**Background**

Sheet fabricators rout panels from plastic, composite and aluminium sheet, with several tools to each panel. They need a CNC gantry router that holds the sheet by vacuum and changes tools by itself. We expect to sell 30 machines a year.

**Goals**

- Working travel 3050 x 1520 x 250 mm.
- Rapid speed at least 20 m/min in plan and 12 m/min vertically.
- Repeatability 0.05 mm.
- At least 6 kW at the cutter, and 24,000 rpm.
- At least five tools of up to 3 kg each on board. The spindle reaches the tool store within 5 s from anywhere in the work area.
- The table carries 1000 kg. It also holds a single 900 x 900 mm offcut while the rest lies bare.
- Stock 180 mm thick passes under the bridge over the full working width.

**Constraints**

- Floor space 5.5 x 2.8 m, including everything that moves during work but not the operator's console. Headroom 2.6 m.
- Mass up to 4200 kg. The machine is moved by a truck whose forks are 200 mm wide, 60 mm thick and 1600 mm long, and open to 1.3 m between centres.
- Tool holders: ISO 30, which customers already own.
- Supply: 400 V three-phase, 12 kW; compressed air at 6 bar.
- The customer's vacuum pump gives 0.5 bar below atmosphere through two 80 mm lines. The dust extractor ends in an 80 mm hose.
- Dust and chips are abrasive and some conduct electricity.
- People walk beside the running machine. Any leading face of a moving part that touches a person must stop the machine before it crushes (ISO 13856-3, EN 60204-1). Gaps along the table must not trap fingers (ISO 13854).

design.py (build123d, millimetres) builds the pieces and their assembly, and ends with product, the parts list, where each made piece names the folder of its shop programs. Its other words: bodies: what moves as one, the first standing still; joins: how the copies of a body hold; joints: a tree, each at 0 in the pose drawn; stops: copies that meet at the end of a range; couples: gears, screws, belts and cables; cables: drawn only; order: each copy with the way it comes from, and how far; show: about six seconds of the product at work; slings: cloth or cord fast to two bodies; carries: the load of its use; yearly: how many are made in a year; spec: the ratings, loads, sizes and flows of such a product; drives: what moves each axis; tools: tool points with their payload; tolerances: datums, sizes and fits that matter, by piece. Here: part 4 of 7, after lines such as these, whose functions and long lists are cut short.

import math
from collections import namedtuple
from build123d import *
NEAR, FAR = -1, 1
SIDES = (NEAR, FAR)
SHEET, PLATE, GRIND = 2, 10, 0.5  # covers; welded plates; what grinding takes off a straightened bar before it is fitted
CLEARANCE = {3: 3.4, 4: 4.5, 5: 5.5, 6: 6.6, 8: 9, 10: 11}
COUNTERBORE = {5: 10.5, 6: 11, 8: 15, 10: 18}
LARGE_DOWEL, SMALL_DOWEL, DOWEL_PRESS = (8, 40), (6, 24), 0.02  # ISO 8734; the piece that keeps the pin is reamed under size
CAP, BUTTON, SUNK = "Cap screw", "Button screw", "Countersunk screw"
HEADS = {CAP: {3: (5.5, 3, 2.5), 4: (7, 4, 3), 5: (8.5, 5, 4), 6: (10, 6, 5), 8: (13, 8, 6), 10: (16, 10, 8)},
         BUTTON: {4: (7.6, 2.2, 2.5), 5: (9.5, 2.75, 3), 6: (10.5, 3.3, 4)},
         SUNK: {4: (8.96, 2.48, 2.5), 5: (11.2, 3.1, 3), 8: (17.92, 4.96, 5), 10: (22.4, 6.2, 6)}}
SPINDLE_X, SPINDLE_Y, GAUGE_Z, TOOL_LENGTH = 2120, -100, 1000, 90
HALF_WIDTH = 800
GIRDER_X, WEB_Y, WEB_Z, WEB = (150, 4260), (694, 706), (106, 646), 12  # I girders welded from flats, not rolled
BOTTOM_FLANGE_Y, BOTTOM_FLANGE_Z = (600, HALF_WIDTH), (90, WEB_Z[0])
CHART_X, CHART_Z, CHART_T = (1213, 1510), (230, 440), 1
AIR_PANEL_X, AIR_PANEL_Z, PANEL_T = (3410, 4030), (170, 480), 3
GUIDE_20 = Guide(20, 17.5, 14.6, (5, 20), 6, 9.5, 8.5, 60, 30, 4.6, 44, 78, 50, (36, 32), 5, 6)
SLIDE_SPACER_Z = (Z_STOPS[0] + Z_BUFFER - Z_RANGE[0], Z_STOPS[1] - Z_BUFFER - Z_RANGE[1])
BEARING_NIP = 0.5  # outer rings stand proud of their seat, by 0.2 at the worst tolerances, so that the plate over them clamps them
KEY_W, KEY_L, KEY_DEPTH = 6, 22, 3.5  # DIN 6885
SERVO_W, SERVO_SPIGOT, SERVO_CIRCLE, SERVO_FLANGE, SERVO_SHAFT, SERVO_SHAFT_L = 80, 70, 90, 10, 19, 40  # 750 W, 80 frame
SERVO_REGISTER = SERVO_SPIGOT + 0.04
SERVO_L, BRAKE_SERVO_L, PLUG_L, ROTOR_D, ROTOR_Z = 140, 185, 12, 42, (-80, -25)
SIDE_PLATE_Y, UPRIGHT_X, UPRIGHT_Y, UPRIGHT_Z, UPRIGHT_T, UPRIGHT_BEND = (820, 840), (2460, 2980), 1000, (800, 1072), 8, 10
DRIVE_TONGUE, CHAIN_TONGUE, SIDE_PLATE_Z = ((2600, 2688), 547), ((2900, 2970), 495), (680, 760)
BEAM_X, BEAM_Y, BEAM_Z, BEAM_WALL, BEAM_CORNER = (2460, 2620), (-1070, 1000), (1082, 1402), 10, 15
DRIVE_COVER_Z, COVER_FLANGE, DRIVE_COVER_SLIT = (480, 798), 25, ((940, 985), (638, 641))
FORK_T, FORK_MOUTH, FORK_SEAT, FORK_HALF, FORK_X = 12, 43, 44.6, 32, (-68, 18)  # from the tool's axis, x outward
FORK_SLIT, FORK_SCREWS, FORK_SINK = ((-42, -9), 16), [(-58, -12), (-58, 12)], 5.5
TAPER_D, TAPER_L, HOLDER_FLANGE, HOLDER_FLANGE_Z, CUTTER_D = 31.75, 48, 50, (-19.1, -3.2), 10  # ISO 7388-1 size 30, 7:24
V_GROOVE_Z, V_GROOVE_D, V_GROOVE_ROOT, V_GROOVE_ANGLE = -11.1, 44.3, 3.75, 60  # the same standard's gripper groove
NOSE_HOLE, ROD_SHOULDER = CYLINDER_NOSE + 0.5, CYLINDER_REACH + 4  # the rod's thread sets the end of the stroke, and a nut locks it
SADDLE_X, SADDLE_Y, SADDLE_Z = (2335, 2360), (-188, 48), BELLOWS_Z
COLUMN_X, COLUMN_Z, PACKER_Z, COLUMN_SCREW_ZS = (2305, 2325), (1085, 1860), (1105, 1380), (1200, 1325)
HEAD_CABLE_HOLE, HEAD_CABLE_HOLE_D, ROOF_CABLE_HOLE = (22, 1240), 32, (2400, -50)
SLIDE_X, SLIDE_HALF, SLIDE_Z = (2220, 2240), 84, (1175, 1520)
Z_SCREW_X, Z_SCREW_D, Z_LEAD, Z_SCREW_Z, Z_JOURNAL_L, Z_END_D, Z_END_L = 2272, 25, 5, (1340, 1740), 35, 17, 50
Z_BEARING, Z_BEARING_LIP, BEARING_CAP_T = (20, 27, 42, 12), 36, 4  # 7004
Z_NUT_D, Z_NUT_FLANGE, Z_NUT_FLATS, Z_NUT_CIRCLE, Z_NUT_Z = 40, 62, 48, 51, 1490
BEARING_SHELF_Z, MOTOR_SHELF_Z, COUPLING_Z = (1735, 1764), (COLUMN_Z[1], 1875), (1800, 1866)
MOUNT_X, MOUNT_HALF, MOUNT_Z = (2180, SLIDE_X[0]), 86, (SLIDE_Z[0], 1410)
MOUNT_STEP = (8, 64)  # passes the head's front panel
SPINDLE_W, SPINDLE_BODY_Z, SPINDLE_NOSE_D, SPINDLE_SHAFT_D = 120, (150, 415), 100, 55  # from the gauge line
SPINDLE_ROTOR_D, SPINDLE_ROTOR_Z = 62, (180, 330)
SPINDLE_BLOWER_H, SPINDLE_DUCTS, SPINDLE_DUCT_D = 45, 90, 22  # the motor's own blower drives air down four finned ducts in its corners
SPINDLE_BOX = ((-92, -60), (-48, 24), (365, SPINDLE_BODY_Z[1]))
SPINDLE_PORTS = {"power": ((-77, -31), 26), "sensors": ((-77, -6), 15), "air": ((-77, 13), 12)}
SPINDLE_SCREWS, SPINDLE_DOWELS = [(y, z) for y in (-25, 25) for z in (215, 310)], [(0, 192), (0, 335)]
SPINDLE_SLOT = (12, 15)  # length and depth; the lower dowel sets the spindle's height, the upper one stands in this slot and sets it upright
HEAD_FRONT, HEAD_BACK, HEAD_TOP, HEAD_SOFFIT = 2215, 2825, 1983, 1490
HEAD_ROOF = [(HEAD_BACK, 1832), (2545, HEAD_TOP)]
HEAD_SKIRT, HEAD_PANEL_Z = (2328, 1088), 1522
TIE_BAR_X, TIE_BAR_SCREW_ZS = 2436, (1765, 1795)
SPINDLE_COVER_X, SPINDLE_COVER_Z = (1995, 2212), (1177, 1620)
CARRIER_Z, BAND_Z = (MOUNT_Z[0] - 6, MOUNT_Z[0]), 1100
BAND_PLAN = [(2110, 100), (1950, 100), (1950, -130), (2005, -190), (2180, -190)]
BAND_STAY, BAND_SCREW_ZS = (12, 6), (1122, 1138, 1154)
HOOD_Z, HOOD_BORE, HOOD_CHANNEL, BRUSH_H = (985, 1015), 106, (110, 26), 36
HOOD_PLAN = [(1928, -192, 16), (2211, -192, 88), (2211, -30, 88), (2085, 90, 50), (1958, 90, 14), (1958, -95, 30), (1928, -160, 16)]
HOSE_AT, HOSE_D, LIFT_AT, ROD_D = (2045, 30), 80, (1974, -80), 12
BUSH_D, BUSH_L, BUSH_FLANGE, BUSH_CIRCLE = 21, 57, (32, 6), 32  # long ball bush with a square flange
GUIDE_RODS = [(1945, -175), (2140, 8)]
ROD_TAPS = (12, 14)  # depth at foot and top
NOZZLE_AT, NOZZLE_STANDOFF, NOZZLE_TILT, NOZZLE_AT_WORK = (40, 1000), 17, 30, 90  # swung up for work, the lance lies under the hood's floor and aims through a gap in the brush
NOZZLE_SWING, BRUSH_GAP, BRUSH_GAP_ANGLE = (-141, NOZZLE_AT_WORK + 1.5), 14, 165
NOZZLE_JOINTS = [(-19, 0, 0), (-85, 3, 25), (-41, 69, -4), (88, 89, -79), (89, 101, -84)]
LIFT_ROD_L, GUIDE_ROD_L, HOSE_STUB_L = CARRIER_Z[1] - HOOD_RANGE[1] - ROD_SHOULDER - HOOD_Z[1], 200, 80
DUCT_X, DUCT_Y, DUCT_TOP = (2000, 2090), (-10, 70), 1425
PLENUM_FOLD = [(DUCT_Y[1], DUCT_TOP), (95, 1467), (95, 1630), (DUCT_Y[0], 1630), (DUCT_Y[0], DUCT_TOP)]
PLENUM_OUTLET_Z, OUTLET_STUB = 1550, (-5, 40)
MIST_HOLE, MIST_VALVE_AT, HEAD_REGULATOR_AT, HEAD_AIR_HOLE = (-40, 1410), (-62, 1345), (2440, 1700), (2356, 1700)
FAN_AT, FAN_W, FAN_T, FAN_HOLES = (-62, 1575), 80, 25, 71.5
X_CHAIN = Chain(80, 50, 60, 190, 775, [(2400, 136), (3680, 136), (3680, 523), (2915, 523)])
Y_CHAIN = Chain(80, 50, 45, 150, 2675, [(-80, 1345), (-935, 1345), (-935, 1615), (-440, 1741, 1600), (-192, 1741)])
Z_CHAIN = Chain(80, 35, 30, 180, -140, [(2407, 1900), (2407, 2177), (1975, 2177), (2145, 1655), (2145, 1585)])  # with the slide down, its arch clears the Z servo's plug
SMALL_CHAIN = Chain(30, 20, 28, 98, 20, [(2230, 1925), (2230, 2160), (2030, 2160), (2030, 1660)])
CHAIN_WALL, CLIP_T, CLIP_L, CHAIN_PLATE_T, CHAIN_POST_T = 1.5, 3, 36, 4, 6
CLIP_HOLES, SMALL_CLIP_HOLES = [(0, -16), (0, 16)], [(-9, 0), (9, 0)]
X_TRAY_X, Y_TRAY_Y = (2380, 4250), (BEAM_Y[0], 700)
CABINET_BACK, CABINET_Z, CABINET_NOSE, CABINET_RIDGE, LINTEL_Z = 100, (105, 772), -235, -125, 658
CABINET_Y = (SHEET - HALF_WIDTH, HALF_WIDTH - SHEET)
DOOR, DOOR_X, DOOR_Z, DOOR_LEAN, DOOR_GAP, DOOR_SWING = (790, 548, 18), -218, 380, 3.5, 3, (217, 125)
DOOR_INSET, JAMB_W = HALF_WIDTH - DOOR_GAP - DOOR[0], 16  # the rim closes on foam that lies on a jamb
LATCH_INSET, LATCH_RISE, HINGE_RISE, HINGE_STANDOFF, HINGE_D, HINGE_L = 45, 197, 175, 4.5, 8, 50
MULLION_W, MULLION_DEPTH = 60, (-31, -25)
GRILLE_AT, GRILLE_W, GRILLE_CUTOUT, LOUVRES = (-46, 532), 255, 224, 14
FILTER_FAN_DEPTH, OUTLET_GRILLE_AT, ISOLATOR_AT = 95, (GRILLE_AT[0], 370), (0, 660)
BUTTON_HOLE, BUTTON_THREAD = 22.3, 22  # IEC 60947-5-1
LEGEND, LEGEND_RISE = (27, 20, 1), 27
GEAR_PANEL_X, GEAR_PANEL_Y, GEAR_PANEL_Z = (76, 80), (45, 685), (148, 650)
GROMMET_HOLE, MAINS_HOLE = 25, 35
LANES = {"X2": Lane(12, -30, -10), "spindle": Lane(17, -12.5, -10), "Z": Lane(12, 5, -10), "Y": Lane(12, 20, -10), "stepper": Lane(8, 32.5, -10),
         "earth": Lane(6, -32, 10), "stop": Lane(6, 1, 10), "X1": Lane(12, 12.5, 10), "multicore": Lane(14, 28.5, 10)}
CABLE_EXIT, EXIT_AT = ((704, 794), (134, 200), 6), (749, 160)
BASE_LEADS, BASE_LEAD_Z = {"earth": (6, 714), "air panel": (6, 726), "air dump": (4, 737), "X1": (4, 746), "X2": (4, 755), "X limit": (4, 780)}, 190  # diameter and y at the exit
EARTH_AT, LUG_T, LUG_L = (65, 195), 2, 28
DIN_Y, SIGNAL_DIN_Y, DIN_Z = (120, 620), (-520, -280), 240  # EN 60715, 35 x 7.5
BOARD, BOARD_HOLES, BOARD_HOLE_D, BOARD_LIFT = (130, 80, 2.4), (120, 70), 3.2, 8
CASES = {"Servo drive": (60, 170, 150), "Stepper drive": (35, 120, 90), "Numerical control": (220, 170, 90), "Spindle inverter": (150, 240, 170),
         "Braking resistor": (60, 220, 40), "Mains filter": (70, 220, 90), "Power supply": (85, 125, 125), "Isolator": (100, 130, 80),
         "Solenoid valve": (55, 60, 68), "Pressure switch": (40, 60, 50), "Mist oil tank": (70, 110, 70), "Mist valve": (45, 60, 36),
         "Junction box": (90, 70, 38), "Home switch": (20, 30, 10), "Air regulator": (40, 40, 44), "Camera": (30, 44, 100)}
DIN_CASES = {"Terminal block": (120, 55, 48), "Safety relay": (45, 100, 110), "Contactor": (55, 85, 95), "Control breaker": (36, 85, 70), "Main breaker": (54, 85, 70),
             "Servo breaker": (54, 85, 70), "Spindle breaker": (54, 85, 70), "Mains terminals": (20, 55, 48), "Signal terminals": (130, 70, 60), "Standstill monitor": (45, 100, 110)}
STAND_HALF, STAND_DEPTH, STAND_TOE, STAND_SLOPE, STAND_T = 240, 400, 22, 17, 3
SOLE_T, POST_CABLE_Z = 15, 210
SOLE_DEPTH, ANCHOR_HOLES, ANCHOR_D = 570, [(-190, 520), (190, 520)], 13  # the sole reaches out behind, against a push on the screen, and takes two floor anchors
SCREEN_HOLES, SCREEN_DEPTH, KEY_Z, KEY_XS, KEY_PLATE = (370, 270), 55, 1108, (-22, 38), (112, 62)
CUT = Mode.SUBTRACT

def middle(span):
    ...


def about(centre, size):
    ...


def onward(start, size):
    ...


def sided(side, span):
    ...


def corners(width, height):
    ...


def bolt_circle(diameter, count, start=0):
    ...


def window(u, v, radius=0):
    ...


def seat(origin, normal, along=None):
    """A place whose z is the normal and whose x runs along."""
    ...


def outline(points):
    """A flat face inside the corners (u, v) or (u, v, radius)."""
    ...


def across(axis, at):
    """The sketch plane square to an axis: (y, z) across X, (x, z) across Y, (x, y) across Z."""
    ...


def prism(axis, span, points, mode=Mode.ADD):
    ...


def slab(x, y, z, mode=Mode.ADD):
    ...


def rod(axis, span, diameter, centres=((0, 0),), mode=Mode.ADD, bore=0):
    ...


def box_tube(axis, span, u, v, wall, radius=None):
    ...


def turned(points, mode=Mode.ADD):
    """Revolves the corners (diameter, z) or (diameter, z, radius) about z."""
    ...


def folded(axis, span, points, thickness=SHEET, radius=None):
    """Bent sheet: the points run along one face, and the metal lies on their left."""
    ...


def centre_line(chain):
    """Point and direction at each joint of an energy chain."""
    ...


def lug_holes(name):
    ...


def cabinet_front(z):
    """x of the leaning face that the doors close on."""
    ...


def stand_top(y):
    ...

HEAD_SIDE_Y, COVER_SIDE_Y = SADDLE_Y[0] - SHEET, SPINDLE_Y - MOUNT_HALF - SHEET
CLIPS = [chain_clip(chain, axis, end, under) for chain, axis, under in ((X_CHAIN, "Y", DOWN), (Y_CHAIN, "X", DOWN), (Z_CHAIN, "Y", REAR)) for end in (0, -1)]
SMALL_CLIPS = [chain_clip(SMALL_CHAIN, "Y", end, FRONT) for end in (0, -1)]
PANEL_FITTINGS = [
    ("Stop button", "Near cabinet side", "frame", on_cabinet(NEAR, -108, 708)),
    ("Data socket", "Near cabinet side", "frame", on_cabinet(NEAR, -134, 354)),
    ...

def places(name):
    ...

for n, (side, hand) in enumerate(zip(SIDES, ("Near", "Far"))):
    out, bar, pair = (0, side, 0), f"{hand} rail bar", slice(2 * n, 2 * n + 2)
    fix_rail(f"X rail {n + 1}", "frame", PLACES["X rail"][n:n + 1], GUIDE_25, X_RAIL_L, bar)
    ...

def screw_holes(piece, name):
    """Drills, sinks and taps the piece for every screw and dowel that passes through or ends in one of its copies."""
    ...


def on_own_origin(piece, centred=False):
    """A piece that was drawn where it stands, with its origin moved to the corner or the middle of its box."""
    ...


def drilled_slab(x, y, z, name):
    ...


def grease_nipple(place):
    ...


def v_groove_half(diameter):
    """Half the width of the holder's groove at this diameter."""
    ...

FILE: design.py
def make_tool_fork():
    """A V rib centres itself in the holder's groove; two sprung fingers hold it in. The groove's middle lies on z = 0."""
    (tail, tip), (slit, tongue), thickness, clear = FORK_X, FORK_SLIT, about(0, FORK_T), HOLDER_FLANGE + 0.4
    upper = [(FORK_SEAT, v_groove_half(FORK_SEAT)), (clear, v_groove_half(clear)), (clear, FORK_T / 2)]
    rib = [(d, -z) for d, z in upper[::-1]] + upper

    def mouth(width):
        half = [((d + width - FORK_SEAT) / 2, z) for d, z in rib]
        return half + [(-y, z) for y, z in half[::-1]]

    side = [(tail, 22, 3), (slit[0] - 10, FORK_HALF, 10), (tip, FORK_HALF, 2)]
    with BuildPart() as fork:
        prism("Z", thickness, [(x, -y, r) for x, y, r in side] + side[::-1])
        turned([(0, thickness[0]), *rib, (0, thickness[1])], CUT)
        prism("X", (0, tip / 2), mouth(FORK_MOUTH), CUT)
        loft([across("X", x) * outline(mouth(width)) for x, width in ((tip / 2, FORK_MOUTH), (tip, FORK_MOUTH + 6))], mode=CUT)  # lead-in
        for way in SIDES:
            prism("Z", thickness, window(slit, sorted(sided(way, (tongue, clear / 2))), 3), CUT)
        screw_holes(fork, "Tool fork")
    return fork.part


def taper_outline():
    return [(TAPER_D, 0), (TAPER_D - TAPER_L * 7 / 24, TAPER_L)]


def make_tool_holder():
    """The gauge line lies on z = 0."""
    low, high = HOLDER_FLANGE_Z
    groove = [(d, V_GROOVE_Z + way * v_groove_half(d)) for way in SIDES for d in (V_GROOVE_D, HOLDER_FLANGE)[::way]]
    with BuildPart() as holder:
        turned([(0, -25), (CUTTER_D, -25), (CUTTER_D, -50), (38, -50), (42, -47), (42, -32), (30, -32), (30, low), (HOLDER_FLANGE, low), *groove,
                (HOLDER_FLANGE, high), (TAPER_D, high), *taper_outline(), (9, TAPER_L), (9, 64), (13, 66), (13, 72), (0, 72)])
    return holder.part


def make_cutter():
    with BuildPart() as cutter:
        rod("Z", (-TOOL_LENGTH, -25), CUTTER_D)
        for side in SIDES:  # two straight flutes
            prism("Z", onward(-TOOL_LENGTH, 28), [(side * 1.5, 0), (side * 6, side * 0.8), (side * 6, side * 6), (side * -1, side * 6)], CUT)
    return cutter.part


# ---------------------------------------------------------------- head

def head_plate(thickness, height, name):
    with BuildPart() as plate:
        slab(thickness, SADDLE_Y, height)
        rod("X", thickness, HEAD_CABLE_HOLE_D, [HEAD_CABLE_HOLE], CUT)
        screw_holes(plate, name)
    return on_own_origin(plate)


def make_y_saddle():
    return head_plate(SADDLE_X, SADDLE_Z, "Y saddle")


def make_column_packer():
    return head_plate((COLUMN_X[1], SADDLE_X[0]), PACKER_Z, "Column packer")


def make_z_column():
    return head_plate(COLUMN_X, COLUMN_Z, "Z column")


def make_z_slide():
    with BuildPart() as plate:
        slab(SLIDE_X, about(SPINDLE_Y, 2 * SLIDE_HALF), SLIDE_Z)
        screw_holes(plate, "Z slide")
    return on_own_origin(plate)


def make_slide_spacer():
    with BuildPart() as bar:
        slab((SLIDE_X[1], COLUMN_X[0] - GUIDE_20.top), about(0, 45), SLIDE_SPACER_Z)
        screw_holes(bar, "Slide spacer")
    return on_own_origin(bar)


def make_bearing_shelf():
    low, top = BEARING_SHELF_Z[0], BEARING_SHELF_Z[1] - BEARING_NIP
    with BuildPart() as shelf:
        slab((-33, COLUMN_X[0] - Z_SCREW_X), about(0, 90), (low, top))
        turned([(0, top), (Z_BEARING[2] + 1, top), (Z_BEARING[2], top - 0.5), (Z_BEARING[2], Z_SCREW_Z[1]), (Z_BEARING_LIP, Z_SCREW_Z[1]), (Z_BEARING_LIP, low), (0, low)], CUT)
        screw_holes(shelf, "Bearing shelf")
    return shelf.part


def make_bearing_cap():
    thickness = onward(BEARING_SHELF_Z[1], BEARING_CAP_T)
    with BuildPart() as cap:
        prism("Z", thickness, window(about(0, 58), about(0, 58), 6))
        rod("Z", thickness, Z_BEARING_LIP, mode=CUT)
        screw_holes(cap, "Bearing cap")
    return on_own_origin(cap)


def make_motor_shelf():
    with BuildPart() as shelf:
        slab((-44, COLUMN_X[1] - Z_SCREW_X), about(0, 124), MOTOR_SHELF_Z)
        rod("Z", MOTOR_SHELF_Z, SERVO_REGISTER, mode=CUT)
        screw_holes(shelf, "Motor shelf")
    return shelf.part


def make_z_nut_bracket():
    height = onward(Z_NUT_Z, -50)
    with BuildPart() as bracket:
        slab((SLIDE_X[1] - Z_SCREW_X, 28), about(0, 70), height)
        rod("Z", height, Z_NUT_D + 0.5, mode=CUT)
        screw_holes(bracket, "Z nut bracket")
    return bracket.part


def make_z_screw():
    """Its shoulder lies on z = 0."""
    with BuildPart() as screw:
        rod("Z", (Z_SCREW_Z[0] - Z_SCREW_Z[1], 0), Z_SCREW_D)
        rod("Z", (0, Z_JOURNAL_L), Z_BEARING[0])
        rod("Z", onward(Z_JOURNAL_L, Z_END_L), Z_END_D)
    return screw.part


def make_z_nut():
    with BuildPart() as nut:
        rod("Z", (0, PLATE), Z_NUT_FLANGE)
        slab(about(0, Z_NUT_FLATS), about(0, Z_NUT_FLANGE + 2), (0, PLATE), Mode.INTERSECT)
        rod("Z", (-41, 0), Z_NUT_D)
        rod("Z", (-41, PLATE), Z_SCREW_D + 0.4, mode=CUT)
        rod("Z", (0, PLATE), CLEARANCE[6], bolt_circle(Z_NUT_CIRCLE, 4, 45), CUT)
        grease_nipple(Pos(0, Z_NUT_CIRCLE / 2, PLATE))
    return nut.part


def make_coupling():
    length = COUPLING_Z[1] - COUPLING_Z[0]
    with BuildPart() as coupling:
        turned([(Z_END_D, 0), (40, 0), (40, 25), (34, 25), (34, length - 25), (40, length - 25), (40, length), (SERVO_SHAFT, length), (SERVO_SHAFT, length / 2), (Z_END_D, length / 2)])
        slab((0, SERVO_SHAFT / 2 + 2.8), about(0, KEY_W), (length / 2, length), CUT)
        for hub in ((0, 20), (length - 20, length)):  # slits of the clamp hubs
            slab((-20, 0), about(0, 1.5), hub, CUT)
    return coupling.part


def make_spindle_mount():
    with BuildPart() as mount:
        slab(MOUNT_X, about(SPINDLE_Y, 2 * MOUNT_HALF), MOUNT_Z)
        slab(onward(MOUNT_X[1], -MOUNT_STEP[0]), about(SPINDLE_Y, 2 * MOUNT_HALF), onward(MOUNT_Z[1], -MOUNT_STEP[1]), CUT)
        screw_holes(mount, "Spindle mount")
    return on_own_origin(mount)


def make_spindle_motor():
    square, chamber, (low, high) = about(0, SPINDLE_W), about(0, SPINDLE_W - 4), SPINDLE_BODY_Z
    top = high + SPINDLE_BLOWER_H
    with BuildPart() as motor:
        slab(square, square, (low, top))
        chamfer(motor.edges().filter_by(Axis.Z), 10)
        prism("Z", (high, top - 3), window(chamber, chamber, 16), CUT)
        rod("Z", (high, top), 50)  # the blower's motor
        with Locations((0, 0, high + SPINDLE_BLOWER_H / 2)):
            with PolarLocations(38, 7):
                Box(32, 2, 26, rotation=(40, 0, 0))
        with Locations((0, 0, top - 1.5)):
            with PolarLocations(41, 24):
                Box(26, 5, 3, mode=CUT)  # finger guard
        rod("Z", SPINDLE_BODY_Z, SPINDLE_DUCT_D, corners(SPINDLE_DUCTS, SPINDLE_DUCTS), CUT)
        slab(*SPINDLE_BOX)
        turned([(0, 6), (SPINDLE_NOSE_D - 20, 6), (SPINDLE_NOSE_D, 16), (SPINDLE_NOSE_D, SPINDLE_BODY_Z[0]), (0, SPINDLE_BODY_Z[0])])
        for spot, d in SPINDLE_PORTS.values():
            rod("Z", onward(SPINDLE_BODY_Z[1], PLUG_L), d, [spot])
        rod("X", onward(SPINDLE_W / 2, -18), 8, SPINDLE_SCREWS, CUT)
        rod("Z", (6, SPINDLE_ROTOR_Z[0]), SPINDLE_SHAFT_D + 0.1, mode=CUT)
        rod("Z", (SPINDLE_ROTOR_Z[0] - 0.05, SPINDLE_ROTOR_Z[1] + 0.05), SPINDLE_ROTOR_D + 0.6, mode=CUT)
        screw_holes(motor, "Spindle motor")
        pin, (y, z) = LARGE_DOWEL[0], SPINDLE_DOWELS[1]
        prism("X", onward(SPINDLE_W / 2, -SPINDLE_SLOT[1]), window(about(y, pin), about(z, SPINDLE_SLOT[0]), pin / 2), CUT)
    return motor.part


def make_spindle_shaft():
    with BuildPart() as shaft:
        rod("Z", (0, SPINDLE_ROTOR_Z[0]), SPINDLE_SHAFT_D)
        rod("Z", SPINDLE_ROTOR_Z, SPINDLE_ROTOR_D)
        turned([(0, 0), *taper_outline(), (13, TAPER_L + 2), (13, 74), (0, 74)], CUT)  # ISO 30 socket and the drawbar's gripper
    return shaft.part


def head_side(thickness, name, cable_window=None):
    with BuildPart() as side:
        prism("Y", thickness, [(HEAD_FRONT, HEAD_SKIRT[1]), HEAD_SKIRT, (HEAD_SKIRT[0], HEAD_SOFFIT, 4), (HEAD_BACK, HEAD_SOFFIT, 4), *HEAD_ROOF, (HEAD_FRONT, HEAD_TOP)])
        if cable_window:
            prism("Y", thickness, cable_window, CUT)
            rod("Y", thickness, GROMMET_HOLE, [HEAD_REGULATOR_AT, HEAD_AIR_HOLE], CUT)  # for the regulator's hoses
        screw_holes(side, name)
    return on_own_origin(side)


def make_near_head_side():
    return head_side(onward(SADDLE_Y[0], -SHEET), "Near head side", window(about(Y_CHAIN.across, Y_CHAIN.w - 4), about(Y_CHAIN.corners[-1][1], Y_CHAIN.h - 6), 4))


def make_far_head_side():
    return head_side(onward(SADDLE_Y[1], SHEET), "Far head side")


def make_tie_bar():
    """The head's hoses are tied to it."""
    return drilled_slab(about(TIE_BAR_X, 20), onward(SADDLE_Y[0], 6), about(middle(TIE_BAR_SCREW_ZS), 60), "Tie bar")


def make_head_roof():
    top = onward(HEAD_TOP, -SHEET)
    with BuildPart() as roof:
        folded("Y", SADDLE_Y, [(HEAD_SKIRT[0] + 20, HEAD_SOFFIT), (HEAD_BACK, HEAD_SOFFIT), *HEAD_ROOF, (HEAD_FRONT, HEAD_TOP)])
        prism("Z", top, window((Z_SCREW_X - 43, Z_SCREW_X + 74), about(SPINDLE_Y, SERVO_W + 6), 4), CUT)
        prism("Z", top, window(about(Z_CHAIN.corners[0][0], Z_CHAIN.h + 14), about(Z_CHAIN.across, Z_CHAIN.w + 6), 3), CUT)
        slab(about(SMALL_CHAIN.corners[0][0], SMALL_CHAIN.h + 10), about(SMALL_CHAIN.across, SMALL_CHAIN.w + 6), top, CUT)
        rod("Z", top, GROMMET_HOLE, [ROOF_CABLE_HOLE], CUT)
    return on_own_origin(roof)


def make_head_front():
    lip = HEAD_FRONT + COVER_FLANGE
    with BuildPart() as panel:
        folded("Z", (HEAD_PANEL_Z, HEAD_TOP - SHEET - 0.5), [(lip, SADDLE_Y[1]), (HEAD_FRONT, SADDLE_Y[1]), (HEAD_FRONT, SADDLE_Y[0]), (lip, SADDLE_Y[0])])
        screw_holes(panel, "Head front")
    return on_own_origin(panel)


def make_spindle_cover():
    front, back = SPINDLE_COVER_X
    with BuildPart() as cover:
        folded("Z", SPINDLE_COVER_Z, [(front, SPINDLE_Y + MOUNT_HALF), (front, COVER_SIDE_Y), (back, COVER_SIDE_Y)])
        rod("X", onward(front, SHEET), FAN_W - 14, [FAN_AT], CUT)
        rod("X", onward(front, SHEET), GROMMET_HOLE, [MIST_HOLE, MIST_VALVE_AT], CUT)
        fitting_holes("Spindle cover")
        screw_holes(cover, "Spindle cover")
    return on_own_origin(cover)


def make_spindle_cover_side():
    with BuildPart() as side:
        slab(SPINDLE_COVER_X, onward(SPINDLE_Y + MOUNT_HALF, SHEET), SPINDLE_COVER_Z)
        screw_holes(side, "Spindle cover side")
    return on_own_origin(side)


def make_spindle_fan():
    with BuildPart() as fan:
        prism("Z", (0, FAN_T), window(about(0, FAN_W), about(0, FAN_W), 4))
        rod("Z", (0, FAN_T), FAN_W - 5, bore=30, mode=CUT)
        with Locations((0, 0, FAN_T / 2)):
            with PolarLocations(26, 5):
                Box(26, 1.5, 20, rotation=(35, 0, 0))
        rod("Z", (0, FAN_T), CLEARANCE[4], corners(FAN_HOLES, FAN_HOLES), CUT)
    return fan.part


def make_fan_filter_cap():
    with BuildPart() as cap:
        turned([(76, FAN_T), (88, FAN_T), (88, FAN_T + 6), (92, FAN_T + 6), (92, FAN_T + 30, 4), (0, FAN_T + 30), (0, FAN_T + 27), (76, FAN_T + 27)])
        with Locations((0, 0, FAN_T + 16)):
            with PolarLocations(42, 16):
                Box(14, 10, 14, mode=CUT)
    return cap.part


def make_hood_carrier():
    (back, far), (front, _), knee, (_, near), _ = BAND_PLAN
    ear = GUIDE_RODS[0]
    with BuildPart() as plate:
        prism("Z", CARRIER_Z, [(SPINDLE_COVER_X[1], near), (SPINDLE_COVER_X[1], 0, 10), (back, far), (front, far, 4), knee, (ear[0] - 20, ear[1] + 20, 6), (ear[0] - 20, ear[1] - 20, 6),
                               (ear[0] + 20, ear[1] - 20), BAND_PLAN[3]])
        prism("Z", CARRIER_Z, window(about(SPINDLE_X, SPINDLE_W + 4), about(SPINDLE_Y, SPINDLE_W + 4), 6), CUT)
        rod("Z", CARRIER_Z, NOSE_HOLE, [LIFT_AT], CUT)
        rod("Z", CARRIER_Z, BUSH_D, GUIDE_RODS, CUT)
        rod("Z", CARRIER_Z, HOSE_D - 2 * SHEET, [HOSE_AT], CUT)
        screw_holes(plate, "Hood carrier")
    return on_own_origin(plate)


def make_hood_band():
    with BuildPart() as band:
        folded("Z", (BAND_Z, CARRIER_Z[0]), BAND_PLAN)
        screw_holes(band, "Hood band")
    return on_own_origin(band)


def make_band_stay():
    width, thickness = BAND_STAY
    return drilled_slab((BAND_Z + 10, CARRIER_Z[0]), about(0, width), onward(-SHEET, -thickness), "Band stay")


def make_hose_stub():
    with BuildPart() as tube:
        rod("Z", (0, HOSE_STUB_L), HOSE_D, bore=HOSE_D - 2 * SHEET)
    return tube.part


def make_outlet_stub():
    """The spigot for the 80 hose of the shop's extractor, and for its clip."""
    with BuildPart() as tube:
        rod("Z", OUTLET_STUB, HOSE_D, bore=HOSE_D - 2 * SHEET)
    return tube.part


def make_dust_duct():
    with BuildPart() as tube:
        box_tube("Z", (CARRIER_Z[1], DUCT_TOP), DUCT_X, DUCT_Y, SHEET)
    return on_own_origin(tube)


def make_plenum_wall():
    with BuildPart() as wall:
        folded("X", (DUCT_X[0] + SHEET, DUCT_X[1] - SHEET), PLENUM_FOLD[:4])
        rod("Y", onward(PLENUM_FOLD[1][0], -SHEET), HOSE_D + 0.2, [(middle(DUCT_X), PLENUM_OUTLET_Z)], CUT)
    return on_own_origin(wall)


def make_plenum_back():
    with BuildPart() as plate:
        slab((DUCT_X[0] + SHEET, DUCT_X[1] - SHEET), onward(DUCT_Y[0], SHEET), (DUCT_TOP, PLENUM_FOLD[3][1] - SHEET))
    return on_own_origin(plate)


def make_plenum_end():
    with BuildPart() as plate:
        prism("X", onward(DUCT_X[0], SHEET), PLENUM_FOLD)
    return on_own_origin(plate)


def make_hood():
    with BuildPart() as hood:
        prism("Z", HOOD_Z, HOOD_PLAN)
        rod("Z", HOOD_Z, HOOD_BORE, [(SPINDLE_X, SPINDLE_Y)], CUT)
        rod("Z", HOOD_Z, HOSE_D - 4, [HOSE_AT], CUT)
        with BuildSketch(Plane.XY.offset(HOOD_Z[0])):  # chip way from the tool to the hose
            SlotCenterPoint(middle((Vector(SPINDLE_X, SPINDLE_Y), Vector(HOSE_AT))), HOSE_AT, HOOD_CHANNEL[0])
        extrude(amount=HOOD_CHANNEL[1], mode=CUT)
        rod("X", onward(HOOD_PLAN[4][0], 12), 6, [NOZZLE_AT], CUT)
        screw_holes(hood, "Hood")
    return on_own_origin(hood)


def make_hood_floor():
    thickness = onward(HOOD_Z[0], -PANEL_T)
    with BuildPart() as floor:
        prism("Z", thickness, HOOD_PLAN)
        rod("Z", thickness, HOOD_BORE, [(SPINDLE_X, SPINDLE_Y)], CUT)
        rod("Z", thickness, COUNTERBORE[6], [LIFT_AT, *GUIDE_RODS], CUT)
        screw_holes(floor, "Hood floor")
    return on_own_origin(floor)


def make_brush():
    with BuildPart() as brush:
        turned([(110, 0), (126, 0), (126, -8), (123, -8), (126, -BRUSH_H), (116, -BRUSH_H), (113, -8), (110, -8)])
        with PolarLocations(60, 1, BRUSH_GAP_ANGLE):
            Box(30, BRUSH_GAP, 2 * BRUSH_H, mode=CUT)  # the mist passes between the strip's ends
    return brush.part


def convoluted_sleeve(wall):
    """A thin sleeve whose inner face runs through the corners (diameter, z) from a flat foot upward."""
    with BuildPart() as sleeve:
        turned(wall + [(d + 3, z) for d, z in wall[::-1]])
        rod("Z", (0, 1), wall[0][0] + 12, bore=wall[0][0])
    return sleeve.part


def make_hood_bellows():
    folds = [((156, 176)[k % 2], 9 * k) for k in range(8)]
    with BuildPart() as bellows:
        add(convoluted_sleeve(folds))
        turned([(179, 63), (SPINDLE_NOSE_D + 2, 76), (SPINDLE_NOSE_D + 2, 84), (SPINDLE_NOSE_D, 84), (SPINDLE_NOSE_D, 75), (175.5, 62.5)])  # cuff on the spindle's nose
    return bellows.part


def make_dust_hose():
    return convoluted_sleeve([*((HOSE_D + (2, 20)[k % 2], 7 * k) for k in range(10)), (HOSE_D, 70), (HOSE_D, 95)])


def hood_rod(length, top_thread):
    with BuildPart() as bar:
        turned([(0, 0), (ROD_D - 1, 0), (ROD_D, 0.5), (ROD_D, length - 0.5), (ROD_D - 1, length), (0, length)])
        rod("Z", (0, ROD_TAPS[0]), 6, mode=CUT)
        if top_thread:
            rod("Z", onward(length, -top_thread), 6, mode=CUT)
    return bar.part


def make_lift_rod():
    return hood_rod(LIFT_ROD_L, ROD_TAPS[1])


def make_guide_rod():
    return hood_rod(GUIDE_ROD_L, 0)


def make_guide_bush():
    square, top = about(0, BUSH_FLANGE[0]), BUSH_FLANGE[1]
    with BuildPart() as bush:
        prism("Z", (0, top), window(square, square, 3))
        rod("Z", onward(top, -BUSH_L), BUSH_D)
        rod("Z", onward(top, -BUSH_L), ROD_D + 0.04, mode=CUT)
        screw_holes(bush, "Guide bush")
    return bush.part

def make_mist_swivel():
    with BuildPart() as body:
        rod("Z", onward(NOZZLE_STANDOFF, 9), 6)
        prism("Z", (-8, NOZZLE_STANDOFF), bolt_circle(19.6, 6, 30))
        rod("X", about(0, 20), 8.05, mode=CUT)
    return body.part


def make_mist_nozzle():
    with BuildPart() as nozzle:
        rod("X", (NOZZLE_JOINTS[0][0], 11), 8)
        for side in SIDES:
            rod("X", sided(side, (8.5, 11)), 13)
        for start, end, d in zip(NOZZLE_JOINTS, NOZZLE_JOINTS[1:], (11, 7, 5, 4)):  # jointed arm and lance
            with Locations(start):
                Sphere(d * 0.85)
            with Locations(seat(start, Vector(end) - Vector(start))):
                Cylinder(d / 2, (Vector(end) - Vector(start)).length, align=(Align.CENTER, Align.CENTER, Align.MIN))
    return nozzle.part


# ---------------------------------------------------------------- energy chains

def energy_chain(chain, axis, rungs=False):
    """One hollow band with a notch at each joint; the links' pins are left out."""
    joints = centre_line(chain)

    def edge(offset, notch):
        points = []
        for k, (spot, way) in enumerate(joints):
            out = Vector(0, 0, 1).cross(way)
            steps = ((-2, 0), (0, notch), (2, 0)) if notch and 0 < k < len(joints) - 1 else ((0, 0),)
            points += [spot + way * along + out * (offset - math.copysign(deep, offset)) for along, deep in steps]
        return [(p.X, p.Y) for p in points]

    half = chain.h / 2
    with BuildPart() as band:
        prism(axis, about(chain.across, chain.w), edge(half, 1) + edge(-half, 1)[::-1])
        prism(axis, about(chain.across, chain.w - 2 * CHAIN_WALL), edge(half - CHAIN_WALL, 0) + edge(CHAIN_WALL - half, 0)[::-1], CUT)
        if rungs:
            with BuildSketch(across(axis, chain.across)):
                with Locations(*[Location(spot, math.degrees(math.atan2(way.Y, way.X))) for spot, way in joints[1:-1]]):
                    Rectangle(chain.pitch / 2, chain.h + 4)
            extrude(amount=chain.w / 2 - 4, both=True, mode=CUT)
    return on_own_origin(band)


def make_x_energy_chain():
    return energy_chain(X_CHAIN, "Y")


def make_y_energy_chain():
    return energy_chain(Y_CHAIN, "X")


def make_z_energy_chain():
    return energy_chain(Z_CHAIN, "Y")


def make_small_energy_chain():
    return energy_chain(SMALL_CHAIN, "Y", rungs=True)


def end_clip(chain, holes):
    with BuildPart() as clip:
        slab(about(0, CLIP_L), about(0, chain.w + 2 * CLIP_T), (0, CLIP_T + chain.h - 5))
        rod("Y", about(0, chain.w + 3 * CLIP_T), chain.h / 4, [(0, chain.h * share) for share in (0.3, 0.72)])  # heads of the link's pins
        slab(about(0, CLIP_L), about(0, chain.w), onward(CLIP_T, chain.h), CUT)
        with Locations(*[(x, y, CLIP_T) for x, y in holes]):
            CounterSinkHole(CLEARANCE[4] / 2, HEADS[SUNK][4][0] / 2, counter_sink_angle=90)
    return clip.part


def make_chain_clip():
    return end_clip(Z_CHAIN, CLIP_HOLES)


def make_small_chain_clip():
    return end_clip(SMALL_CHAIN, SMALL_CLIP_HOLES)


def make_x_chain_tray():
    (inner, outer), floor = about(X_CHAIN.across, X_CHAIN.w + 16), BOTTOM_FLANGE_Z[1]
    with BuildPart() as tray:
        folded("X", X_TRAY_X, [(inner, floor + 40), (inner, floor), (outer, floor), (outer, floor + 40)])
        screw_holes(tray, "X chain tray")
    return on_own_origin(tray)


def make_y_chain_tray():
    floor, rim = CLIPS[2].position.Z - SHEET, Y_CHAIN.across + Y_CHAIN.w / 2 + 10
    with BuildPart() as tray:
        folded("Y", Y_TRAY_Y, [(BEAM_X[1], floor + 70), (BEAM_X[1], floor), (rim, floor), (rim, floor + 25)])
        screw_holes(tray, "Y chain tray")
    return on_own_origin(tray)


def make_x_chain_shelf():
    return drilled_slab(CHAIN_TONGUE[0], (X_CHAIN.across - 45, SIDE_PLATE_Y[1] - 1), onward(CHAIN_TONGUE[1], -CHAIN_PLATE_T), "X chain shelf")


def make_y_chain_shelf():
    return drilled_slab(about(Y_CHAIN.across, 90), onward(HEAD_SIDE_Y, -42), onward(CLIPS[3].position.Z, -CHAIN_PLATE_T), "Y chain shelf")


def make_head_chain_plate():
    return drilled_slab(onward(CLIPS[4].position.X, CHAIN_PLATE_T), SADDLE_Y, about(CLIPS[4].position.Z, 50), "Head chain plate")


def make_slide_chain_plate():
    return drilled_slab(onward(CLIPS[5].position.X, CHAIN_PLATE_T), about(SPINDLE_Y, 2 * MOUNT_HALF), onward(SPINDLE_COVER_Z[1], -40), "Slide chain plate")


def make_chain_post():
    return drilled_slab(onward(SMALL_CLIPS[1].position.X, -CHAIN_POST_T), about(SMALL_CHAIN.across, 36), onward(PLENUM_FOLD[2][1], 135), "Chain post")


# ---------------------------------------------------------------- cabinet

def fitting_holes(panel):
    """A 22 mm hole for each button, socket and latch on the first copy of the panel."""
    spots = [(link, place) for _, host, link, place in PANEL_FITTINGS if host == panel]
    with Locations(*[places(panel)[0].inverse() * place for link, place in spots if link == spots[0][0]]):
        Cylinder(BUTTON_HOLE / 2, 4 * SHEET, mode=CUT)


def cabinet_side(side, name):
    (floor, top), thickness = CABINET_Z, sided(side, onward(HALF_WIDTH, -SHEET))
    with BuildPart() as wall:
        prism("Y", thickness, [(GIRDER_X[0] - 1, floor), (GIRDER_X[0] - 1, LINTEL_Z), (CABINET_BACK, LINTEL_Z), (CABINET_BACK, top, 4), (CABINET_RIDGE, top, 4),
                               (CABINET_NOSE, top + CABINET_NOSE - CABINET_RIDGE), (CABINET_NOSE, LINTEL_Z), (cabinet_front(LINTEL_Z), LINTEL_Z), (cabinet_front(floor), floor)])
        prism("Y", thickness, window(*(about(at, GRILLE_CUTOUT) for at in (OUTLET_GRILLE_AT if side == FAR else GRILLE_AT))), CUT)
        if side == FAR:
            rod("Y", thickness, MAINS_HOLE, [ISOLATOR_AT], CUT)
        fitting_holes(name)
        screw_holes(wall, name)
    return on_own_origin(wall)


def make_near_cabinet_side():
    return cabinet_side(NEAR, "Near cabinet side")


def make_far_cabinet_side():
    return cabinet_side(FAR, "Far cabinet side")


def make_cabinet_roof():
    top = CABINET_Z[1]
    with BuildPart() as roof:
        folded("Y", CABINET_Y, [(CABINET_BACK, top), (CABINET_RIDGE, top), (CABINET_RIDGE - top + LINTEL_Z, LINTEL_Z), (CABINET_NOSE + 40, LINTEL_Z)])
    return on_own_origin(roof)


def make_cabinet_back():
    floor, top = CABINET_Z
    with BuildPart() as back:
        folded("Y", CABINET_Y, [(cabinet_front(floor + 35), floor + 35), (cabinet_front(floor), floor), (CABINET_BACK, floor), (CABINET_BACK, top - SHEET)])
        prism("X", onward(CABINET_BACK, -SHEET), window(*CABLE_EXIT), CUT)
        screw_holes(back, "Cabinet back")
    return on_own_origin(back)


def make_mullion():
    lean = math.radians(DOOR_LEAN)
    with BuildPart() as flat:
        prism("X", about(0, MULLION_W), [((z - DOOR_Z + depth * math.sin(lean)) / math.cos(lean), depth) for z, depth, _ in window((CABINET_Z[0] + SHEET, LINTEL_Z), MULLION_DEPTH)])
    return flat.part


def make_door_jamb():
    thickness = about(0, PANEL_T)
    with BuildPart() as strip:
        slab((-JAMB_W, 0), (32.5 - DOOR[1] / 2, DOOR[1] / 2 + 2), thickness)
        for side in SIDES:  # round the hinges' flags
            slab((-2 * SHEET - 0.5, 0), about(side * HINGE_RISE, HINGE_L + 1), thickness, CUT)
    return strip.part


def make_door_seal():
    """Drawn at its free thickness: the doors' rims press it in by a third."""
    opening, top = about(0, 2 * (CABINET_Y[1] - JAMB_W)), DOOR[1] / 2 + 3.1
    thin, thick = onward(-DOOR[2] - DOOR_GAP, 4.5), onward(MULLION_DEPTH[1], 10)
    with BuildPart() as strips:
        slab(CABINET_Y, (-top, top), thin)  # on the sill and the jambs
        slab(opening, (15 - top, top), thin, CUT)
        slab(opening, onward(top, -15), thick)  # under the lintel
        slab(about(0, 30), (38 - top, top - 15), thick)  # on the mullion
        slab(about(0, 30), onward(-top, 38), thin)
        for x, y in corners(2 * HALF_WIDTH, 2 * HINGE_RISE):  # round the hinges' straps
            slab(about(x, 4 * SHEET), about(y, HINGE_L), thin, CUT)
    return strips.part


def make_grommet(wall=SHEET, hole=GROMMET_HOLE):
    bore, lip, groove, end = hole - 7, hole + 4, wall / 2, wall / 2 + 2
    with BuildPart() as grommet:
        turned([(bore, -end), (lip, -end, 1), (lip, -groove), (hole, -groove), (hole, groove), (lip, groove), (lip, end, 1), (bore, end)])
    return grommet.part


def make_mains_grommet():
    return make_grommet(hole=MAINS_HOLE)


def make_post_grommet():
    return make_grommet(STAND_T)


def make_cable_entry_grommet():
    (left, right), (low, high), corner = CABLE_EXIT
    with BuildPart() as edging:
        for span, more in ((onward(CABINET_BACK, 2), 3), (onward(CABINET_BACK, -SHEET), 0), (onward(CABINET_BACK - SHEET, -2), 3)):
            prism("X", span, window((left - more, right + more), (low - more, high + more), corner + more))
        for d, lane, tier in LANES.values():
            rod("X", about(CABINET_BACK, 10), d, [(EXIT_AT[0] + lane, EXIT_AT[1] + tier)], CUT)
        for d, y in BASE_LEADS.values():
            rod("X", about(CABINET_BACK, 10), d, [(y, BASE_LEAD_Z)], CUT)
    return on_own_origin(edging)


def make_cabinet_spacer():
    with BuildPart() as tube:
        rod("Z", (0, GIRDER_X[0] - CABINET_BACK), 25, bore=13)
    return tube.part


def make_panel_bar():
    depth = (GEAR_PANEL_X[1], CABINET_BACK - SHEET)
    with BuildPart() as bar:
        slab(depth, about(0, depth[1] - depth[0]), GEAR_PANEL_Z)
        screw_holes(bar, "Panel bar")
    return on_own_origin(bar)


def gear_panel(side, name):
    with BuildPart() as panel:
        prism("X", GEAR_PANEL_X, window(sided(side, GEAR_PANEL_Y), GEAR_PANEL_Z, 5))
        screw_holes(panel, name)
    return on_own_origin(panel)


def make_drive_panel():
    return gear_panel(NEAR, "Drive panel")


def make_power_panel():
    return gear_panel(FAR, "Power panel")


def make_cabinet_door():
    width, height, depth = DOOR
    relief = 2 * SHEET + 1
    with BuildPart() as door:
        for axis, length, size in (("Y", height, width), ("X", width, height)):
            folded(axis, about(0, length - 2 * relief), [(size / 2, -depth), (size / 2, 0), (-size / 2, 0), (-size / 2, -depth)])
        fitting_holes("Cabinet door")
    return door.part


def make_hinge_frame_leaf():
    """Only the knuckles show: straps run through the door's gap to a flag that is welded on inside. The pin lies along y."""
    inside, edge = -HINGE_STANDOFF - SHEET, DOOR_GAP / 2
    with BuildPart() as leaf:
        slab(onward(inside, -2 * SHEET), about(0, HINGE_L), onward(-edge, -15))
        for end in SIDES:
            knuckle = sided(end, (HINGE_L / 4 + 0.1, HINGE_L / 2))
            rod("Y", knuckle, HINGE_D)
            slab((inside - SHEET, 0), knuckle, (-edge, edge - 0.5))
        rod("Y", about(0, HINGE_L), HINGE_D / 2, mode=CUT)
    return leaf.part


def make_hinge_pin():
    with BuildPart() as pin:
        rod("Y", about(0, HINGE_L), HINGE_D / 2)
        chamfer(pin.edges().filter_by(GeomType.CIRCLE), 0.5)
    return pin.part


def make_hinge_door_leaf():
    """Its strap passes over the foam to a flag that is welded on the door's rim."""
    rim = -HINGE_STANDOFF - DOOR_INSET
    with BuildPart() as leaf:
        slab(onward(rim, PANEL_T), about(0, HINGE_L), onward(DOOR_GAP, 10))
        slab((rim, 0), about(0, HINGE_L / 2), onward(DOOR_GAP, 2 * SHEET))
        slab((-HINGE_D / 2, 0), about(0, HINGE_L / 2), (0, DOOR_GAP))
        rod("Y", about(0, HINGE_L / 2), HINGE_D)
        rod("Y", about(0, HINGE_L), HINGE_D / 2 + 0.1, mode=CUT)
    return leaf.part


def make_latch_housing():
    depth = MULLION_DEPTH[0]
    with BuildPart() as housing:
        turned([(12.2, depth), (BUTTON_THREAD, depth), (BUTTON_THREAD, 0), (28, 0), (28, 3), (24, 6), (18.2, 6), (18.2, -4), (12.2, -4)])
        slab((-9, 1.5), (-9, 1.5), onward(depth, 4), CUT)  # the insert's lug turns a quarter in here
    return housing.part


def make_latch_insert():
    end = MULLION_DEPTH[0] - 0.2
    with BuildPart() as insert:
        turned([(0, end), (12, end), (12, -3.9), (18, -3.9), (18, -1), (0, -1)])
        slab(about(0, 8), about(0, 8), (-1, 5))  # for the square key
        slab((-8.5, 0), about(0, 3), onward(end + 0.5, 3.5))
        slab(about(0, 8), about(0, 8), onward(end, -3.8))
        rod("Z", onward(end - 3.8, 12), 5, mode=CUT)
    return insert.part


def make_latch_cam():
    thickness = onward(MULLION_DEPTH[0] - 0.2, -4)
    with BuildPart() as cam:
        prism("Z", thickness, [(-12, -10), (10, -10, 6), (10, 10, 6), (-12, 10)])
        wing = [(4, thickness[0]), (14, thickness[0] - 3.5), (14, thickness[1] - 2), (4, thickness[1])]  # its slope draws the door onto the seal
        prism("X", (-35, -12), wing + [(-y, z) for y, z in wing[::-1]])
        slab(about(0, 8.1), about(0, 8.1), thickness, CUT)
    return cam.part


def filter_grille(depth):
    body, field = about(0, GRILLE_CUTOUT - 0.4), GRILLE_CUTOUT - 14
    with BuildPart() as grille:
        prism("Z", (0, 10), window(about(0, GRILLE_W), about(0, GRILLE_W), 4))
        chamfer(grille.edges().group_by(Axis.Z)[-1], 2)
        slab(body, body, (-depth, 0))
        slab(about(0, GRILLE_CUTOUT - 4), about(0, GRILLE_CUTOUT - 4), (3 - depth, 0), CUT)
        rod("Z", onward(-depth, 3), 170, mode=CUT)
        with Locations((0, 0, 5)):
            with GridLocations(0, field / LOUVRES, 1, LOUVRES):
                Box(field, 7, 20, rotation=(35, 0, 0), mode=CUT)
        for side in SIDES:  # catches behind the wall
            prism("Y", about(0, 40), [(side * (body[1] - 1), -SHEET - 0.1), (side * (body[1] + 0.8), -SHEET - 0.1), (side * (body[1] - 1), -12)])
    return grille.part


def make_filter_fan():
    with BuildPart() as fan:
        add(filter_grille(FILTER_FAN_DEPTH))
        rod("Z", onward(-FILTER_FAN_DEPTH, 40), 70)
        with Locations((0, 0, 1.5 - FILTER_FAN_DEPTH)):
            with PolarLocations(60, 4):
                Box(60, 8, 3)
        with Locations((0, 0, 24 - FILTER_FAN_DEPTH)):
            with PolarLocations(55, 5):
                Box(50, 2, 36, rotation=(50, 0, 0))
    return fan.part


def make_outlet_filter():
    return filter_grille(25)


def panel_fitting(head, depth=40):
    """A barrel for a 22 mm hole; head gives the corners (diameter, z) above the panel."""
    with BuildPart() as fitting:
        turned([(0, -depth), (BUTTON_THREAD - 2, -depth), (BUTTON_THREAD - 2, -12), (BUTTON_THREAD, -12), (BUTTON_THREAD, head[0][1]), *head, (0, head[-1][1])])
    return fitting.part


def make_stop_button():
    return panel_fitting([(29.5, 1), (29.5, 12), (18, 12), (18, 20), (40, 20, 1.5), (40, 39, 9)])


def make_stop_disc():
    with BuildPart() as disc:
        rod("Z", (0, 1), 60, bore=BUTTON_HOLE)
    return disc.part


def make_white_button():
    return panel_fitting([(30, 0), (30, 10, 2), (24, 10), (24, 13, 1.5)])


def make_red_button():
    return make_white_button()


def make_green_button():
    with BuildPart() as button:
        add(panel_fitting([(24, 0), (24, 2)]))
        prism("Z", (0, 8), window(about(0, 30), about(0, 30), 2))
        prism("Z", (8, 11), window(about(0, 25), about(0, 25), 1.5))
    return button.part


def make_square_red_button():
    return make_green_button()


def make_port_strip():
    with BuildPart() as strip:
        add(panel_fitting([(24, 0), (24, 2)], 25))
        prism("Z", (0, 8), window(about(0, 26), about(0, 56), 2))
        with Locations((0, 0, 8)):
            with GridLocations(0, 16, 1, 3):
                Box(14, 6, 10, mode=CUT)
    return strip.part


def make_legend_plate():
    width, height, thickness = LEGEND
    with BuildPart() as plate:
        prism("Z", (0, thickness), window(about(0, width), about(0, height), 2))
    return plate.part


def make_key_plate():
    with BuildPart() as plate:
        prism("Z", (0, CHART_T), window(about(0, KEY_PLATE[0]), about(0, KEY_PLATE[1]), 2))
        rod("Z", (0, CHART_T), 31, [(x - middle(KEY_XS), 0) for x in KEY_XS], CUT)
    return plate.part


def make_key_switch():
    with BuildPart() as switch:
        add(panel_fitting([(30, 0), (30, 10, 2), (18, 10), (18, 16)]))
        prism("X", about(0, 2.5), window(about(0, 20), (14, 36), 5))
    return switch.part


def make_data_socket():
    return panel_fitting([(36, 0), (36, 6), (32, 6), (32, 22, 4)], 25)


def make_cable_gland():
    with BuildPart() as gland:
        add(panel_fitting([(42, 0), (42, 30, 3)], 14))
        rod("Z", (-14, 30), 15, mode=CUT)
    return gland.part


def cased_unit(name, vents=0, plugs=0):
    """A bought unit that stands on z = 0 and is held by a lug at each end."""
    width, height, depth = CASES[name]
    with BuildPart() as unit:
        prism("Z", (0, depth), window(about(0, width), about(0, height), 3))
        prism("Z", (0, SHEET), window(about(0, min(width - 6, 24)), about(0, height + 26), 3))
        rod("Z", (0, SHEET), CLEARANCE[4], lug_holes(name), CUT)
        for k in range(vents):
            slab(about(0, width - 16), about(height / 2 - 12 - 8 * k, 3), onward(depth, -2), CUT)
        for k in range(plugs):
            slab(about(0, width / 2), about(18 + 26 * k - height / 2, 16), onward(depth, 10))
    return unit.part


def make_servo_drive():
    return cased_unit("Servo drive", 4, 3)


def make_stepper_drive():
    return cased_unit("Stepper drive", 2, 2)


def make_numerical_control():
    return cased_unit("Numerical control", 6, 2)


def make_spindle_inverter():
    return cased_unit("Spindle inverter", 8, 1)


def make_braking_resistor():
    return cased_unit("Braking resistor", 10)


def make_mains_filter():
    return cased_unit("Mains filter", 0, 1)


def make_power_supply():
    return cased_unit("Power supply", 5, 1)


def make_isolator():
    _, height, depth = CASES["Isolator"]
    with BuildPart() as switch:
        add(cased_unit("Isolator"))
        rod("Z", onward(depth, 8), 60)
        prism("Z", onward(depth + 8, 20), window(about(0, 14), about(0, 56), 5))
        rod("Y", onward(-height / 2, -32), 40, [(0, depth / 2 + 5)], bore=21)  # M32 gland that grips the supply cable
        rod("Z", (0, 4), MAINS_HOLE + 6, mode=CUT)  # rear knock-out, over the grommet
    return switch.part


def make_solenoid_valve():
    return cased_unit("Solenoid valve", 0, 2)


def make_pressure_switch():
    return cased_unit("Pressure switch", 0, 1)


def make_mist_oil_tank():
    _, height, depth = CASES["Mist oil tank"]
    with BuildPart() as tank:
        add(cased_unit("Mist oil tank"))
        rod("Y", onward(height / 2, 18), 24, [(-20, depth / 2)])  # filler cap
    return tank.part


def make_mist_valve():
    return cased_unit("Mist valve", 0, 2)


def make_junction_box():
    return cased_unit("Junction box")


def make_home_switch():
    return cased_unit("Home switch")


def make_camera():
    width, _, depth = CASES["Camera"]
    with BuildPart() as camera:
        add(cased_unit("Camera"))
        prism("Z", (12, depth), window((0, 108), about(0, 44), 3))
        rod("X", (108, 135), 16, [(0, 65)])  # cable gland
        rod("X", onward(-width / 2, -12), 30, [(0, 55)])  # lens
    return camera.part


def make_air_regulator():
    _, height, depth = CASES["Air regulator"]
    axis = [(0, depth / 2 + 6)]
    with BuildPart() as regulator:
        prism("Z", (0, depth + 4), window(about(0, height), about(0, height), 3))
        prism("Z", (0, SHEET), window(about(0, 24), about(0, height + 26), 3))
        rod("Z", (0, SHEET), CLEARANCE[4], lug_holes("Air regulator"), CUT)
        rod("X", (-115, 0), 36, axis)  # filter bowl
        rod("X", (-128, -115), 10, axis)
        rod("X", (0, 42), 28, axis)  # knob
        rod("Z", onward(depth + 4, 12), 34)  # gauge
    return regulator.part


def din_rail(span, name):
    half = [(12.5, 1), (12.5, 7.5), (17.5, 7.5), (17.5, 6.5), (13.5, 6.5), (13.5, 0)]
    with BuildPart() as rail:
        prism("X", about(0, span[1] - span[0]), half + [(-y, z) for y, z in half[::-1]])
        screw_holes(rail, name)
    return rail.part


def make_din_rail():
    return din_rail(DIN_Y, "DIN rail")


def make_short_din_rail():
    return din_rail(SIGNAL_DIN_Y, "Short DIN rail")


def din_unit(name, ways):
    width, height, depth = DIN_CASES[name]
    with BuildPart() as unit:
        slab(about(0, width), about(0, height), (4, depth - 16))
        slab(about(0, width), about(0, height - 36), onward(depth, -16))
        slab(about(0, width), about(0, 35), (6.5, 7.5), CUT)  # clip foot
        slab(about(0, width), about(0, 33.8), (4, 6.5), CUT)
        with Locations((0, 0, depth - 16)):
            with GridLocations(width / ways, height - 18, ways, 2):
                Cylinder(3, 8, mode=CUT)
    return unit.part


def make_terminal_block():
    return din_unit("Terminal block", 12)


def make_mains_terminals():
    return din_unit("Mains terminals", 2)


def make_signal_terminals():
    return din_unit("Signal terminals", 18)


def make_standstill_monitor():
    return din_unit("Standstill monitor", 4)


def make_safety_relay():
    return din_unit("Safety relay", 4)


def make_contactor():
    return din_unit("Contactor", 4)


def make_control_breaker():
    return din_unit("Control breaker", 2)


def make_main_breaker():
    return din_unit("Main breaker", 3)


def make_servo_breaker():
    return din_unit("Servo breaker", 3)


def make_spindle_breaker():
    return din_unit("Spindle breaker", 3)


def make_io_board():
    with BuildPart() as board:
        slab(about(0, BOARD[0]), about(0, BOARD[1]), (0, BOARD[2]))
        rod("Z", (0, BOARD[2]), BOARD_HOLE_D, corners(*BOARD_HOLES), CUT)
    return board.part


def make_earth_lug():
    with BuildPart() as lug:
        rod("Z", (0, LUG_T), 13)
        slab((-LUG_L, 0), about(0, 6), (0, LUG_T))
        rod("X", onward(-LUG_L, 14), 7, [(0, 4)])
        rod("Z", (0, LUG_T), CLEARANCE[6], mode=CUT)
    return lug.part


def make_earth_stud():
    with BuildPart() as stud:
        turned([(0, 0), (16, 0), (16, 3), (12, 3), (12, 6), (6, 6), (6, 14), (0, 14)])  # foot, lug and washer, thread
        prism("Z", (6, 11), bolt_circle(11.5, 6))
    return stud.part


def make_board_spacer():
    with BuildPart() as spacer:
        rod("Z", (0, BOARD_LIFT), 6, bore=BOARD_HOLE_D)
    return spacer.part


# ---------------------------------------------------------------- console

def stand_profile():
    return [(STAND_DEPTH, 0), (STAND_DEPTH, stand_top(STAND_DEPTH)), (0, STAND_TOE), (0, 0)]


def make_console_foot():
    with BuildPart() as foot:
        folded("X", about(0, 2 * (STAND_HALF - STAND_T)), [(STAND_DEPTH, SOLE_T), *stand_profile()[1:]], STAND_T)
    return on_own_origin(foot)


def make_foot_cheek():
    with BuildPart() as cheek:
        prism("X", about(0, STAND_T), [(y, z, 2 * STAND_T if z else 0) for y, z in stand_profile()])
    return on_own_origin(cheek)


def make_console_sole():
    with BuildPart() as sole:
        half = STAND_HALF - STAND_T
        prism("Z", (0, SOLE_T), [(-half, STAND_T), (half, STAND_T), (half, SOLE_DEPTH, 20), (-half, SOLE_DEPTH, 20)])
        rod("Z", (0, SOLE_T), ANCHOR_D, ANCHOR_HOLES, CUT)
    return on_own_origin(sole)
